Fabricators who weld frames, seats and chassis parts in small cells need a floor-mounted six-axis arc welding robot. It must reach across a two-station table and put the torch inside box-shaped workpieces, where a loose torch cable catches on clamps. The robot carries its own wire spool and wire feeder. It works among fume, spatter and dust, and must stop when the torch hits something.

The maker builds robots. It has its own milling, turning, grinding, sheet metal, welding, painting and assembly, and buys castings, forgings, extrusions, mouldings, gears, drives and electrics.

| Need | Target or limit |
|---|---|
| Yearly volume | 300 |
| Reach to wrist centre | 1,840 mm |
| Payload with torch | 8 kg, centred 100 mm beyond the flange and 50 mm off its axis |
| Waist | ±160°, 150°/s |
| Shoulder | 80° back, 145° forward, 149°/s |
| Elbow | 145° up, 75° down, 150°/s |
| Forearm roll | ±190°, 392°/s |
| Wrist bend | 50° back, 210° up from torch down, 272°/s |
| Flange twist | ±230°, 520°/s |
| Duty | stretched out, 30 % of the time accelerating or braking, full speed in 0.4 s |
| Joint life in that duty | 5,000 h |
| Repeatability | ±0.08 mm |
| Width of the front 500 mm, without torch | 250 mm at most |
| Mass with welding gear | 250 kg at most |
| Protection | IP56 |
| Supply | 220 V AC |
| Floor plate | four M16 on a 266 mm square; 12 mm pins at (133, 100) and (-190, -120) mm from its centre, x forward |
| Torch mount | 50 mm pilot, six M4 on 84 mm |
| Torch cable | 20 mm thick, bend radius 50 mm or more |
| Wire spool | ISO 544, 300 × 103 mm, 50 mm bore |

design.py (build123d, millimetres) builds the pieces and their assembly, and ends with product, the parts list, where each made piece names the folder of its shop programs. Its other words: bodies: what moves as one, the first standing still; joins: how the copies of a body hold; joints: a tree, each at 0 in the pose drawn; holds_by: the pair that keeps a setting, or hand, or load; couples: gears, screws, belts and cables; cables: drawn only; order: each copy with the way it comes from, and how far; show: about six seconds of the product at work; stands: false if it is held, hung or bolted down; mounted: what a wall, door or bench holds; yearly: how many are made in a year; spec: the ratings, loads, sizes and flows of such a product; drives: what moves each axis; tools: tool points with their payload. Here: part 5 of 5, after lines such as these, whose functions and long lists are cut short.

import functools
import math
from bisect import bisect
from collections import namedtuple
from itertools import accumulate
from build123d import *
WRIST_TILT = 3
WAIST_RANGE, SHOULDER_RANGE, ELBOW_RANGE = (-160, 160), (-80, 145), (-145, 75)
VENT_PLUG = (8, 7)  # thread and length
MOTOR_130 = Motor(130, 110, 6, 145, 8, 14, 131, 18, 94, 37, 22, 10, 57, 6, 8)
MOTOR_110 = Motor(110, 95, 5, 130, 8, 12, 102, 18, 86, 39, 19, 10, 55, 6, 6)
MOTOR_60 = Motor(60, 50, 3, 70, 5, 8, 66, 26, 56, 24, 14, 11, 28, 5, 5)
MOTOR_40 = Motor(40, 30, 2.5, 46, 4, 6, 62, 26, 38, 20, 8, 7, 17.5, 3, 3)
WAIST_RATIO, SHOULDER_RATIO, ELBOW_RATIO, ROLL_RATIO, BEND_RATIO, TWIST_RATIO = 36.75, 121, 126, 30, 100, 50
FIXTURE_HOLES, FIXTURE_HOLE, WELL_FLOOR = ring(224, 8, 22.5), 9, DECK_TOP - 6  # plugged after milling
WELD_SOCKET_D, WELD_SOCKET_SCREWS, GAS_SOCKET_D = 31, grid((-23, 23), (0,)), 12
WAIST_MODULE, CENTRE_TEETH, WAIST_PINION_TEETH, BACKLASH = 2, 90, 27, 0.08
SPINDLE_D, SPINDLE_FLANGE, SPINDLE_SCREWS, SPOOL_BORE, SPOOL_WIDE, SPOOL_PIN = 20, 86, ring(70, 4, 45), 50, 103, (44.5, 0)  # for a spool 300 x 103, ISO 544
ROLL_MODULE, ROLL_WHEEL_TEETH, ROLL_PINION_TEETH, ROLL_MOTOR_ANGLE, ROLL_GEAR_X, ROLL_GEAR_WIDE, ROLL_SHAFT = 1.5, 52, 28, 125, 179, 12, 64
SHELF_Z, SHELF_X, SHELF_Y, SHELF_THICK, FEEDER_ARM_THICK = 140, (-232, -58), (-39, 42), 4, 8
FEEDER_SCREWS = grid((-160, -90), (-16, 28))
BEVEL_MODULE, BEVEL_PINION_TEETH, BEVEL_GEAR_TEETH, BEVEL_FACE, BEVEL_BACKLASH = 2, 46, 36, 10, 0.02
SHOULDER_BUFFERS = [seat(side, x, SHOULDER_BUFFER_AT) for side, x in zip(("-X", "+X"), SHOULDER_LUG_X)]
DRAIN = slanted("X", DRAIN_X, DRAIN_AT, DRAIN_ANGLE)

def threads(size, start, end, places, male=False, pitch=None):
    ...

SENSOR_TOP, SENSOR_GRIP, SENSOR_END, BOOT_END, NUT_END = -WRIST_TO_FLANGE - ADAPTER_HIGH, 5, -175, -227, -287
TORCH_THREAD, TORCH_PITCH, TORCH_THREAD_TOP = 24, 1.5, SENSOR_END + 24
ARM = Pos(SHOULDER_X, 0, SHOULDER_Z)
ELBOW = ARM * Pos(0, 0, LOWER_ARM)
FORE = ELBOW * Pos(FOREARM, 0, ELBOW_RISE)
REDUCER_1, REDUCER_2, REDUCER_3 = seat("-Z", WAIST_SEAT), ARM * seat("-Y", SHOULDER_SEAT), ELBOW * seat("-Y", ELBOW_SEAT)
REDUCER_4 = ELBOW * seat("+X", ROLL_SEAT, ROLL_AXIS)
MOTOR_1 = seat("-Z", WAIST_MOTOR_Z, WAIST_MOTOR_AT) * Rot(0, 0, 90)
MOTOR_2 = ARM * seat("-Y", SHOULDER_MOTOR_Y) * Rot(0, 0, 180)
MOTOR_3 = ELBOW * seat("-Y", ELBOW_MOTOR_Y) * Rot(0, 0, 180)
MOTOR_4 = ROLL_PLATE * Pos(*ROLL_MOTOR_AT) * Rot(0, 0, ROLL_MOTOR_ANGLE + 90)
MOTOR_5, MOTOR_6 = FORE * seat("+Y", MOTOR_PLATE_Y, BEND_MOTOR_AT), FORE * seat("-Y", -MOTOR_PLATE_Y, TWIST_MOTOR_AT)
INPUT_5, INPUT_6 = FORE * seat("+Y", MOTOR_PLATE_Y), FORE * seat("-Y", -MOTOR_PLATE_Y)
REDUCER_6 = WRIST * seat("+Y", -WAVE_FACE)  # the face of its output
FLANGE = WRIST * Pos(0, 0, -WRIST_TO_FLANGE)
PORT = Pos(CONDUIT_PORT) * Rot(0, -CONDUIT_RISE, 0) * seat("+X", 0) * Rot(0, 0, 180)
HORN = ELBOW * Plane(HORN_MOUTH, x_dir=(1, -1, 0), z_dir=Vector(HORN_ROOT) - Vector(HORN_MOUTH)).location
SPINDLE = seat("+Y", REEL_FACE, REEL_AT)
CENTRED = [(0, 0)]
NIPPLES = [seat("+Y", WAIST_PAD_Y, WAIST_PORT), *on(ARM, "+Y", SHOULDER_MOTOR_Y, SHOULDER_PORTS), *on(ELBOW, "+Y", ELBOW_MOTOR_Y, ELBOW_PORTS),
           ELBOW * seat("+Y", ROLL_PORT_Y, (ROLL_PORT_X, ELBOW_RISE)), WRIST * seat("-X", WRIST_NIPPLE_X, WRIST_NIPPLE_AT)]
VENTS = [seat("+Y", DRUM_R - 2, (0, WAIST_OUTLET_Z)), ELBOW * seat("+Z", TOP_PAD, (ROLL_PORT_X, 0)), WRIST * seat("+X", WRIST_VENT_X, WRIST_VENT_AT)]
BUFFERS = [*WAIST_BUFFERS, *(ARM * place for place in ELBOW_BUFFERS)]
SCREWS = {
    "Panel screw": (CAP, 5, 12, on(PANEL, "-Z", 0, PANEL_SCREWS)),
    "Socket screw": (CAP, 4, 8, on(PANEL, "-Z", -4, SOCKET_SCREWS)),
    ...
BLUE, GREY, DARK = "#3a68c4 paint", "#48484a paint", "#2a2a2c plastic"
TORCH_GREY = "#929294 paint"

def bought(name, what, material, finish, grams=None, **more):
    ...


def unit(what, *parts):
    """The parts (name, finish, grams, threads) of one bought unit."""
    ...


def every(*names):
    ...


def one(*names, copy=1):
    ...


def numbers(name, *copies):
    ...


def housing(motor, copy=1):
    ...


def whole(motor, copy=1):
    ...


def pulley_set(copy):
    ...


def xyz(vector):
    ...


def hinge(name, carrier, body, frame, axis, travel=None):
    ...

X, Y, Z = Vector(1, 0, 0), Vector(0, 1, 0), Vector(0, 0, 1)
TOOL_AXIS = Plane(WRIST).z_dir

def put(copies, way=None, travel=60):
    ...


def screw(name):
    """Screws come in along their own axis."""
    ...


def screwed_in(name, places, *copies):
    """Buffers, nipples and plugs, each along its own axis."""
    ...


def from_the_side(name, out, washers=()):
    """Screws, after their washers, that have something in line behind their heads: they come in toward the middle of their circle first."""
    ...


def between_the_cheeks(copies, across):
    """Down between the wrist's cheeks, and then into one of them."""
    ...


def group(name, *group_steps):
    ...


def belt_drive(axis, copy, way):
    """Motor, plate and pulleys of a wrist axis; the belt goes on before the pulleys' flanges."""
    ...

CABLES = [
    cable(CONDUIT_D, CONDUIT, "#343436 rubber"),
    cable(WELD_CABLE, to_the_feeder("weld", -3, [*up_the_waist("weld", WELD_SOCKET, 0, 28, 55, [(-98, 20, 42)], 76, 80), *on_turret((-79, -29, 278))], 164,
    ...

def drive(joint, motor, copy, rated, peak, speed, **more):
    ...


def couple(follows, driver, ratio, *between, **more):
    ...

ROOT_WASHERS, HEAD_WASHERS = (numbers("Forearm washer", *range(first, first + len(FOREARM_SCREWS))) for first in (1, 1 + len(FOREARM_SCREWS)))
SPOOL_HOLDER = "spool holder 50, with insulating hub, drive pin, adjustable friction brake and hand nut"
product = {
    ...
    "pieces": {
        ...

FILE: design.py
        **bought("Vent plug", "hex socket screw plug M8, precoated with sealing thread lock", "steel", "zinc steel", threads=threads(VENT_PLUG[0], 0, -VENT_PLUG[1], CENTRED, True)),
        **bought("Waist pinion washer", "shaft end washer 8.4 x 30 x 3", "steel", "steel"), **bought("Roll pinion washer", "shaft end washer 5.3 x 20 x 2", "steel", "steel"),
        "Carrier dowel": {"bought": "ISO2338 10x20"}, "Elbow dowel": {"bought": "ISO2338 8x16"}, "Forearm dowel": {"bought": "ISO2338 6x12"}, "Forearm washer": {"bought": "ISO7089 M6"},
        "Locating pin": {"bought": "ISO2338 4x10"}, "Standoff": {"bought": "STANDOFF M3x10"},
        **bought("Power socket", "industrial socket size 24B, modular, 9 poles 690 V 40 A and 24 poles 250 V 10 A, keyed", "aluminium", "grey paint", 380),
        **bought("Junction", "distributor for servo leads, 250 V 25 A, with six keyed plugs", "PA6", DARK, 120),
        **bought("Socket", "industrial socket size 10B, 42 poles, 250 V 10 A, keyed", "aluminium", "grey paint", 190), **bought("Weld socket", "welding cable panel socket 50-70, 400 A", "brass", DARK, 150),
        **bought("Gas coupling", "bulkhead gas coupling M12", "brass", "brass", threads=threads(GAS_SOCKET_D, 0, -12, CENTRED, True)), "Gas coupling nut": {"bought": "ISO4035 M12"},
        **bought("Battery", "lithium cell 2/3 AA, 3.6 V 1.7 Ah, with leads and plug", "steel", "#7a4aa8 plastic", 13), **bought("Battery holder", "clip holder for size 2/3 AA", "PA6", DARK),
        **bought("Reel spindle", SPOOL_HOLDER, "steel", "zinc steel", 720, threads=threads(6, 0, 10, SPINDLE_SCREWS)), **bought("Spool hub", SPOOL_HOLDER, "PA6", DARK, 330),
        **bought("Feeder", "four-roll wire feeder 24 V 80 W with tachometer, gas valve and insulated foot", "aluminium", GREY, 3600, threads=threads(6, SHELF_Z, SHELF_Z + 14, FEEDER_SCREWS)),
        **bought("Collision sensor", "insulated torch mount with collision sensor", "aluminium", TORCH_GREY, 750, threads=threads(TORCH_THREAD, SENSOR_END, TORCH_THREAD_TOP, CENTRED, pitch=TORCH_PITCH)),
        **unit("air-cooled robot MIG torch 350 A", ("Torch boot", "#38383a plastic", 140, threads(TORCH_THREAD, TORCH_THREAD_TOP, SENSOR_END, CENTRED, True, TORCH_PITCH)), ("Neck nut", TORCH_GREY, 200),
               ("Torch neck", TORCH_GREY, 400), ("Gas nozzle", TORCH_GREY, 70), ("Contact tip", "copper", 20)),
        **{name: {"bought": f"{standard} M{size}x{length}", "finish": BLUE if name in ("Lid screw", "Shoulder case screw") else "blackened steel"} for name, (standard, size, length, _) in SCREWS.items()},
    },
    "bodies": {
        "base": ["Base-1"],
        "turret": [*one("Turret", "Turret lid", "Reel plate", "Reel bracket", "Reel spindle", "Waist reducer", "Waist O-ring", "Waist seal", "Centre bearing outer", "Shoulder reducer", "Shoulder O-ring", "Conduit bush", "Harness bush"),
                   *housing(MOTOR_130), *housing(MOTOR_130, 2), *numbers("Motor 130 O-ring", 1, 2), *numbers("Grease nipple", 1, 2, 3),
                   *every("Waist case screw", "Waist motor screw", "Shoulder case screw", "Shoulder motor screw", "Lid screw", "Reel plate screw", "Reel bracket screw", "Spindle screw")],
        "spool hub": one("Spool hub"),
        "centre gear": [*one("Centre gear", "Centre wheel", "Centre bearing inner"), *every("Centre wheel screw")],
        "rotor 1": one("Rotor 130", "Waist pinion", "Waist pinion washer", "Waist pinion screw"),
        "rotor 2": ["Rotor 130-2", *one("Shoulder input gear", "Shoulder gear screw")],
        "lower arm": [*one("Lower arm", "Shoulder cap", "Conduit guard", "Shoulder carrier", "Elbow carrier", "Elbow dowel"), "Carrier dowel-2", *numbers("Shoulder buffer", 1, 2), *numbers("Buffer", 3, 4),
                      *every("Shoulder output screw", "Guard screw", "Elbow output screw")],
        "elbow": [*one("Elbow housing", "Elbow cover", "Elbow reducer", "Elbow O-ring", "Motor 110 O-ring", "Roll reducer", "Roll motor plate", "Roll seal", "Torch cable bush", "Branch bush", "Feeder arm", "Feeder shelf", "Feeder"),
                  *housing(MOTOR_110), *housing(MOTOR_60), *numbers("Grease nipple", 4, 5, 6), "Vent plug-2", *one("Horn bush", "Drain plug", "Junction", "Roll O-ring", "Motor 60 O-ring"),
                  *every("Elbow case screw", "Elbow motor screw", "Elbow stop screw", "Roll case screw", "Roll motor screw", "Roll plate screw", "Junction screw", "Elbow cover screw",
                         "Feeder arm screw", "Shelf screw", "Feeder screw")],
        "rotor 3": one("Rotor 110", "Elbow input gear", "Elbow gear screw"),
        "roll input": one("Roll wave generator", "Roll wheel"),
        "rotor 4": one("Rotor 60", "Roll pinion", "Roll pinion washer", "Roll pinion screw"),
        "forearm": [*one("Forearm tube", "Guide tube", "Forearm head", "Left cover", "Right cover", "Roll output", "Bend reducer", "Twist reducer", "Bend belt", "Twist belt"),
                    *housing(MOTOR_40), *housing(MOTOR_40, 2), *numbers("Wrist motor plate", 1, 2), *numbers("Lead bush", 1, 2), "Fork bush-1", *numbers("Forearm dowel", 1, 2), *ROOT_WASHERS, *HEAD_WASHERS,
                    *every("Forearm root screw", "Forearm head screw", "Bend case screw", "Twist case screw", "Bend motor screw", "Twist motor screw", "Bend plate screw", "Twist plate screw", "Left cover screw", "Right cover screw")],
        "rotor 5": ["Rotor 40-1", *pulley_set(1)],
        "bend input": ["Bend wave generator-1", *pulley_set(2)],
        "rotor 6": ["Rotor 40-2", *pulley_set(3)],
        "twist input": ["Twist wave generator-1", *pulley_set(4)],
        "wrist": [*one("Wrist body", "Bend output", "Cheek bearing outer", "Bearing cartridge", "Cartridge shim", "Tool seal", "Neck seal"), "Grease nipple-7", "Vent plug-3",
                  *numbers("Sealing cap", 1, 2), *numbers("Tool bearing outer", 1, 2), *every("Bend output screw", "Cartridge screw")],
        "bevel pinion": [*one("Bevel pinion", "Cheek bearing inner", "Pinion shim", "Twist output"), *every("Bevel pinion screw")],
        "flange": [*one("Tool shaft", "Tool spacer", "Tool nut", "Wear bush", "Bevel gear", "Locating pin", "Torch adapter", "Collision sensor", "Torch boot", "Neck nut", "Torch neck", "Gas nozzle", "Contact tip"),
                   *numbers("Tool bearing inner", 1, 2), *every("Adapter screw", "Torch screw")],
    },
    "joins": [[*pair, "press"] for pair in (
        *([f"Standoff-{k}", "Connector panel-1"] for k in (1, 2, 3, 4)), one("Waist seal", "Turret"), one("Centre bearing inner", "Centre wheel"),
        one("Conduit bush", "Turret"), one("Harness bush", "Turret"), one("Shoulder cap", "Lower arm"), one("Roll wheel", "Roll wave generator"), one("Roll seal", "Roll motor plate"),
        one("Horn bush", "Elbow cover"), one("Torch cable bush", "Elbow cover"), one("Branch bush", "Elbow cover"), one("Drain plug", "Elbow cover"), one("Guide tube", "Forearm tube"),
        one("Waist bush", "Cable tube"), one("Fork bush", "Forearm head"), one("Carrier dowel", "Waist carrier"), ["Carrier dowel-2", "Shoulder carrier-1"], one("Elbow dowel", "Elbow carrier"),
        one("Forearm dowel", "Roll output"), ["Forearm dowel-2", "Forearm tube-1"],
        one("Cheek bearing outer", "Wrist body"), one("Cheek bearing inner", "Bevel pinion"), one("Neck seal", "Wrist body"), one("Tool seal", "Bearing cartridge"), one("Bevel gear", "Tool shaft"), one("Locating pin", "Tool shaft"),
        one("Wear bush", "Tool shaft"), one("Battery", "Battery holder"), *([f"Hole plug-{k + 1}", "Base-1"] for k in range(len(FIXTURE_HOLES))),
        *([f"{name}-{k}", f"{seat_in}-1"] for k in (1, 2) for name, seat_in in (("Lead bush", "Forearm head"), ("Sealing cap", "Wrist body"), ("Tool bearing outer", "Bearing cartridge"), ("Tool bearing inner", "Tool shaft"))))],
    "joints": [
        hinge("waist", "base", "turret", REDUCER_1, Z, list(WAIST_RANGE)),
        hinge("shoulder", "turret", "lower arm", ARM, Y, list(SHOULDER_RANGE)),
        hinge("elbow", "lower arm", "elbow", ELBOW, Y, list(ELBOW_RANGE)),
        hinge("roll", "elbow", "forearm", REDUCER_4, X, [-190, 190]),
        hinge("bend", "forearm", "wrist", FORE, Y, [-210 - WRIST_TILT, 50 - WRIST_TILT]),
        hinge("twist", "wrist", "flange", FLANGE, TOOL_AXIS, [-230, 230]),
        hinge("centre gear", "turret", "centre gear", REDUCER_1, Z), hinge("rotor 1", "turret", "rotor 1", MOTOR_1, Z),
        hinge("rotor 2", "turret", "rotor 2", MOTOR_2, Y), hinge("rotor 3", "elbow", "rotor 3", MOTOR_3, Y),
        hinge("roll input", "elbow", "roll input", REDUCER_4, X), hinge("rotor 4", "elbow", "rotor 4", MOTOR_4, X),
        hinge("bend input", "forearm", "bend input", INPUT_5, Y), hinge("rotor 5", "forearm", "rotor 5", MOTOR_5, Y),
        hinge("bevel pinion", "wrist", "bevel pinion", REDUCER_6, Y), hinge("twist input", "forearm", "twist input", INPUT_6, Y), hinge("rotor 6", "forearm", "rotor 6", MOTOR_6, Y),
        {**hinge("spool", "turret", "spool hub", SPINDLE, Y), "holds_by": one("Reel spindle", "Spool hub")},
    ],
    "couples": [
        couple("centre gear", "waist", WAIST_RATIO, "Centre gear", "Waist carrier", unit=True),
        couple("rotor 1", "centre gear", -CENTRE_TEETH / WAIST_PINION_TEETH, "Waist pinion", "Centre wheel"),
        couple("rotor 2", "shoulder", SHOULDER_RATIO, "Shoulder input gear", "Shoulder carrier", unit=True),
        couple("rotor 3", "elbow", -ELBOW_RATIO, "Elbow input gear", "Elbow carrier", unit=True),
        couple("roll input", "roll", -ROLL_RATIO, "Roll wave generator", "Roll output", unit=True),
        couple("rotor 4", "roll input", -ROLL_WHEEL_TEETH / ROLL_PINION_TEETH, "Roll pinion", "Roll wheel"),
        couple("bend input", "bend", -BEND_RATIO, "Bend wave generator", "Bend output", unit=True),
        couple("rotor 5", "bend input", None, "Pulley-1", "Pulley-2", belt="Bend belt-1"),
        couple("bevel pinion", "twist", -BEVEL_GEAR_TEETH / BEVEL_PINION_TEETH, "Bevel pinion", "Bevel gear"),
        couple("twist input", "bevel pinion", -TWIST_RATIO, "Twist wave generator", "Twist output", unit=True),  # it follows the bend by the same ratio too
        couple("rotor 6", "twist input", None, "Pulley-3", "Pulley-4", belt="Twist belt-1"),
    ],
    # The lesser of the reducer's rating and the motor's torque x ratio x 0.8 (cycloidal) or 0.7 (strain wave). The controller holds the peaks of shoulder and elbow below both.
    # The buffers take a drive's peak torque and an overrun at teaching speed; at full speed the controller brakes inside the range.
    "drives": [drive("waist", MOTOR_130, 1, 935, 2200, 150), drive("shoulder", MOTOR_130, 2, 924, 1960, 149), drive("elbow", MOTOR_110, 1, 383, 612, 150),
               drive("roll", MOTOR_60, 1, 49, 148, 392), drive("bend", MOTOR_40, 1, 28, 57, 272), drive("twist", MOTOR_40, 2, 13, 30, 520, **{"with": "bend"})],
    "tools": [{"on": "Tool shaft-1", "at": xyz(FLANGE.position), "payload_kg": 8}],
    # Supply, all from the controller's cabinet and the welding source, which stand apart and plug into the base's panel:
    #   servo drivers 1 and 2, 220 V three-phase, peak 30 A -> power socket's 40 A poles -> motor leads, 2.5 mm2 -> motors 1 and 2
    #   servo drivers 3 to 6, peak 18, 8, 4, 4 A -> power socket (40 A poles for 3, 10 A poles for the rest) -> power trunk, 1.5 and 0.75 mm2 -> junction -> motors 3 to 6
    #   brake relays, 24 V, 0.9 + 0.9 + 0.8 + 0.3 + 0.3 + 0.3 A -> power socket -> two more cores of each power lead -> brakes 1 to 6
    #   drivers' encoder ports, 5 V, 0.2 A each -> signal socket -> encoder leads 1 and 2, and signal trunk -> junction -> encoders 3 to 6
    #   battery, 3.6 V, under 1 mA -> battery board (fuse, blocking diode) -> signal socket's backup cores -> encoders 1 to 6
    #   welding source, 350 A at 35% duty -> weld socket -> weld cable, 70 mm2 -> feeder's power clamp -> torch cable -> contact tip; it returns by the work's own lead
    #   welding source, 24 V, 4 A -> signal socket -> signal trunk -> junction -> feeder lead -> feeder's motor, tachometer and gas valve
    #   two-channel stop circuit, 24 V -> signal socket -> signal trunk -> junction -> sensor lead -> collision sensor; it and the cabinet's stop buttons drop the drivers' contactors and the brake relays
    #   protective earth -> power socket, whose housing earths the panel -> earth screw in the base, and a core of each power lead
    #   shielding gas -> gas coupling -> gas hose -> feeder's valve -> torch cable -> nozzle
    # The base is open underneath, and the floor plate closes it over the harness.
    # Each lead is a torsion cable for 360 degrees a metre (the torch cable and the sensor lead for 420), unplugged at both ends and gripped by split inserts. The spool and its wire hose to the feeder are the user's
    "cables": CABLES,
    "order": [
        group("turret", put("Turret"), put("Waist seal", -Z, 90),
              group("centre gear", put("Centre gear"), put("Centre wheel", Z, 20), screw("Centre wheel screw"), put(one("Centre bearing inner", "Centre bearing outer"), Z, 20)), put("@centre gear", -Z, 90),
              group("reducer 1", put(one("Waist reducer", "Waist carrier")), put("Waist O-ring", Z, 50), put("Carrier dowel", -Z, 15)), put("@reducer 1", -Z, 90), screw("Waist case screw")),
        put("Base"), put(numbers("Hole plug", *range(1, len(FIXTURE_HOLES) + 1)), Z, 100), *screwed_in("Buffer", BUFFERS, 1, 2), *screwed_in("Vent plug", VENTS, 1),
        put("Carrier O-ring", Z, 100), put("@turret", Z, 100), screw("Waist carrier screw"),
        put("Tube O-ring", -Z, 100), put("Cable tube", -Z, 260), screw("Cable tube screw"), put("Waist bush", -Z, 100),
        group("motor 1", put(whole(MOTOR_130)), put("Motor 130 O-ring", -Z, 70), put("Waist pinion", -Z, 70), put("Waist pinion washer", -Z, 20), screw("Waist pinion screw")),
        put("@motor 1", Z, 420), screw("Waist motor screw"),
        group("reducer 2", put(one("Shoulder reducer", "Shoulder carrier")), put("Shoulder O-ring", Y, 36), put(["Carrier dowel-2"], -Y, 15)), put("@reducer 2", -Y, 180), screw("Shoulder case screw"),
        group("motor 2", put(whole(MOTOR_130, 2)), put(["Motor 130 O-ring-2"], -Y, 70), put("Shoulder input gear", -Y, 60), screw("Shoulder gear screw")),
        put("@motor 2", Y, 300), screw("Shoulder motor screw"), put(numbers("Grease nipple", 1, 2, 3), Y, 15), {"put": one("Conduit bush"), "path": [xyz(Plane(PORT).z_dir * -45), [0, -80, 0]]}, put("Harness bush", Z, 20),
        group("lower arm", put("Lower arm"), *screwed_in("Shoulder buffer", SHOULDER_BUFFERS, 1, 2), *screwed_in("Buffer", BUFFERS, 3, 4)),
        put("@lower arm", -Y, 150), screw("Shoulder output screw"), put("Shoulder cap", -Y, 90),

        group("elbow", put("Elbow housing"),
              group("reducer 4", put(one("Roll reducer", "Roll output", "Roll wave generator")), put("Roll wheel", -X, 20), put("Roll O-ring", -X, 60)), put("@reducer 4", X, 110), screw("Roll case screw"),
              group("motor 4", put(whole(MOTOR_60)), put("Motor 60 O-ring", X, 40), put("Roll motor plate", X, 40), screw("Roll motor screw"), put("Roll seal", X, 30), put("Roll pinion", X, 30), put("Roll pinion washer", X, 20), screw("Roll pinion screw")),
              put("@motor 4", -X, 320), screw("Roll plate screw"), put("Junction", -X, 60), screw("Junction screw"),
              group("reducer 3", put(one("Elbow reducer", "Elbow carrier")), put("Elbow O-ring", Y, 60), put("Elbow dowel", -Y, 15)), put("@reducer 3", -Y, 90), screw("Elbow case screw"), screw("Elbow stop screw"),
              group("motor 3", put(whole(MOTOR_110)), put("Motor 110 O-ring", -Y, 70), put("Elbow input gear", -Y, 60), screw("Elbow gear screw")),
              put("@motor 3", Y, 190), screw("Elbow motor screw"), put(numbers("Grease nipple", 4, 5, 6), Y, 15), *screwed_in("Vent plug", VENTS, 2), put("Forearm dowel", X, 15)),
        put("@elbow", Y, 330), screw("Elbow output screw"),
        group("forearm tube", put("Forearm tube"), put("Guide tube", -X, 30), put(["Forearm dowel-2"], X, 15)), put("@forearm tube", X, 140), *from_the_side("Forearm root screw", 60, ROOT_WASHERS),
        group("forearm head", put("Forearm head"), put("Fork bush", -X, 30)), put("@forearm head", X, 30), *from_the_side("Forearm head screw", 50, HEAD_WASHERS),
        *({"put": [copy], "path": [[0, 0, -10], [0, way * 25, 0], [130, 0, 0], [0, 0, -120]]} for copy, way in zip(numbers("Lead bush", 1, 2), (1, -1))),
        group("wrist", put("Wrist body"), put("Neck seal", -TOOL_AXIS, 70), *screwed_in("Grease nipple", NIPPLES, 7), *screwed_in("Vent plug", VENTS, 3),
              group("bevel pinion", put("Bevel pinion"), put(one("Cheek bearing inner", "Cheek bearing outer"), -Y, 20)), put("@bevel pinion", -Y, 40),
              group("tool shaft", put("Bearing cartridge"), put(one("Tool bearing inner", "Tool bearing outer"), -TOOL_AXIS, 25), put("Tool spacer", TOOL_AXIS, 25),
                    put(one("Tool bearing inner", "Tool bearing outer", copy=2), TOOL_AXIS, 20), put("Tool seal", -TOOL_AXIS, 15), put("Tool shaft", -TOOL_AXIS, 75), put("Tool nut", TOOL_AXIS, 45),
                    put("Bevel gear", TOOL_AXIS, 40), put("Wear bush", TOOL_AXIS, 95), put("Locating pin", -TOOL_AXIS, 15), put("Cartridge shim", TOOL_AXIS, 70)),
              put("@tool shaft", -TOOL_AXIS, 70), screw("Cartridge screw")),
        put("@wrist", X, 130), put(one("Bend reducer", "Bend output", "Bend wave generator"), Y, 40), screw("Bend case screw"), between_the_cheeks(every("Bend output screw"), -38),
        put("Pinion shim", -Y, 40), put(one("Twist reducer", "Twist output", "Twist wave generator"), -Y, 55), screw("Twist case screw"), between_the_cheeks(every("Bevel pinion screw"), 43),
        between_the_cheeks(["Sealing cap-1"], 12), between_the_cheeks(["Sealing cap-2"], -12),
        *belt_drive("Bend", 1, Y), *belt_drive("Twist", 2, -Y), put("Left cover", Y, 30), screw("Left cover screw"), put("Right cover", -Y, 30), screw("Right cover screw"),
        group("elbow cover", put("Elbow cover"), put(one("Torch cable bush", "Branch bush"), -X, 15), put("Horn bush", Plane(HORN).z_dir, 70), put("Drain plug", Plane(DRAIN).z_dir, 15)),
        put("@elbow cover", -X, 240), *from_the_side("Elbow cover screw", 72),
        put("Conduit guard", -Y, 30), screw("Guard screw"), put("Turret lid", -Y, 20), screw("Lid screw"),
        group("panel", put("Connector panel"), put(numbers("Standoff", 1, 2, 3, 4), -X, 20), put(one("Socket", "Power socket"), -X, 30), put(one("Weld socket", "Gas coupling"), -X, 40), put("Gas coupling nut", X, 30),
              screw("Socket screw"), put("Battery board", X, 20), screw("Board screw"), put("Battery holder", X, 20), screw("Battery screw"), put("Battery", X, 20)),
        put("Earth terminal", -X, 60), put(every("Earth screw"), -X, 60), put("@panel", -X, 50), screw("Panel screw"),
        group("reel plate", put("Reel plate"), put(one("Reel spindle", "Spool hub"), Y, 20), screw("Spindle screw"), put("Reel bracket", -Y, 20), screw("Reel bracket screw")),
        put("@reel plate", Y, 40), screw("Reel plate screw"),
        put("Feeder arm", -Y, 40), screw("Feeder arm screw"),
        group("feeder", put("Feeder"), put("Feeder shelf", -Z, 30), screw("Feeder screw")), put("@feeder", Z, 90), screw("Shelf screw"),
        put("Torch adapter", -TOOL_AXIS, 20), screw("Adapter screw"), put("Collision sensor", -TOOL_AXIS, 30), *from_the_side("Torch screw", 24),
        put(one("Torch boot", "Neck nut", "Torch neck", "Gas nozzle", "Contact tip"), -TOOL_AXIS, 40),
    ],
    "show": [{"move": {"waist": -35, "shoulder": 32, "elbow": 14, "roll": 0, "bend": -40, "twist": 0}, "seconds": 1.4},
             {"move": {"waist": 0, "shoulder": 18, "elbow": 30, "roll": 14, "bend": -48, "twist": 60}, "seconds": 1.2},
             {"move": {"waist": 35, "shoulder": 32, "elbow": 14, "roll": 30, "bend": -40, "twist": 120}, "seconds": 1.2},
             {"move": {"roll": -40, "bend": -70, "twist": -130}, "seconds": 1},
             {"move": {"waist": 0, "shoulder": 0, "elbow": 0, "roll": 0, "bend": 0, "twist": 0}, "seconds": 1.4}],
    "stands": False,
    "mounted": ["Base-1"],
    # Face sealant goes under the covers, the lid, the panel, the roll motor plate, the forearm's flanges, the wrist's reducers, the cartridge, both shims and the base's foot, and isn't drawn
    "spec": {"grams": 217000, "volts": 220, "ip": 56},
}
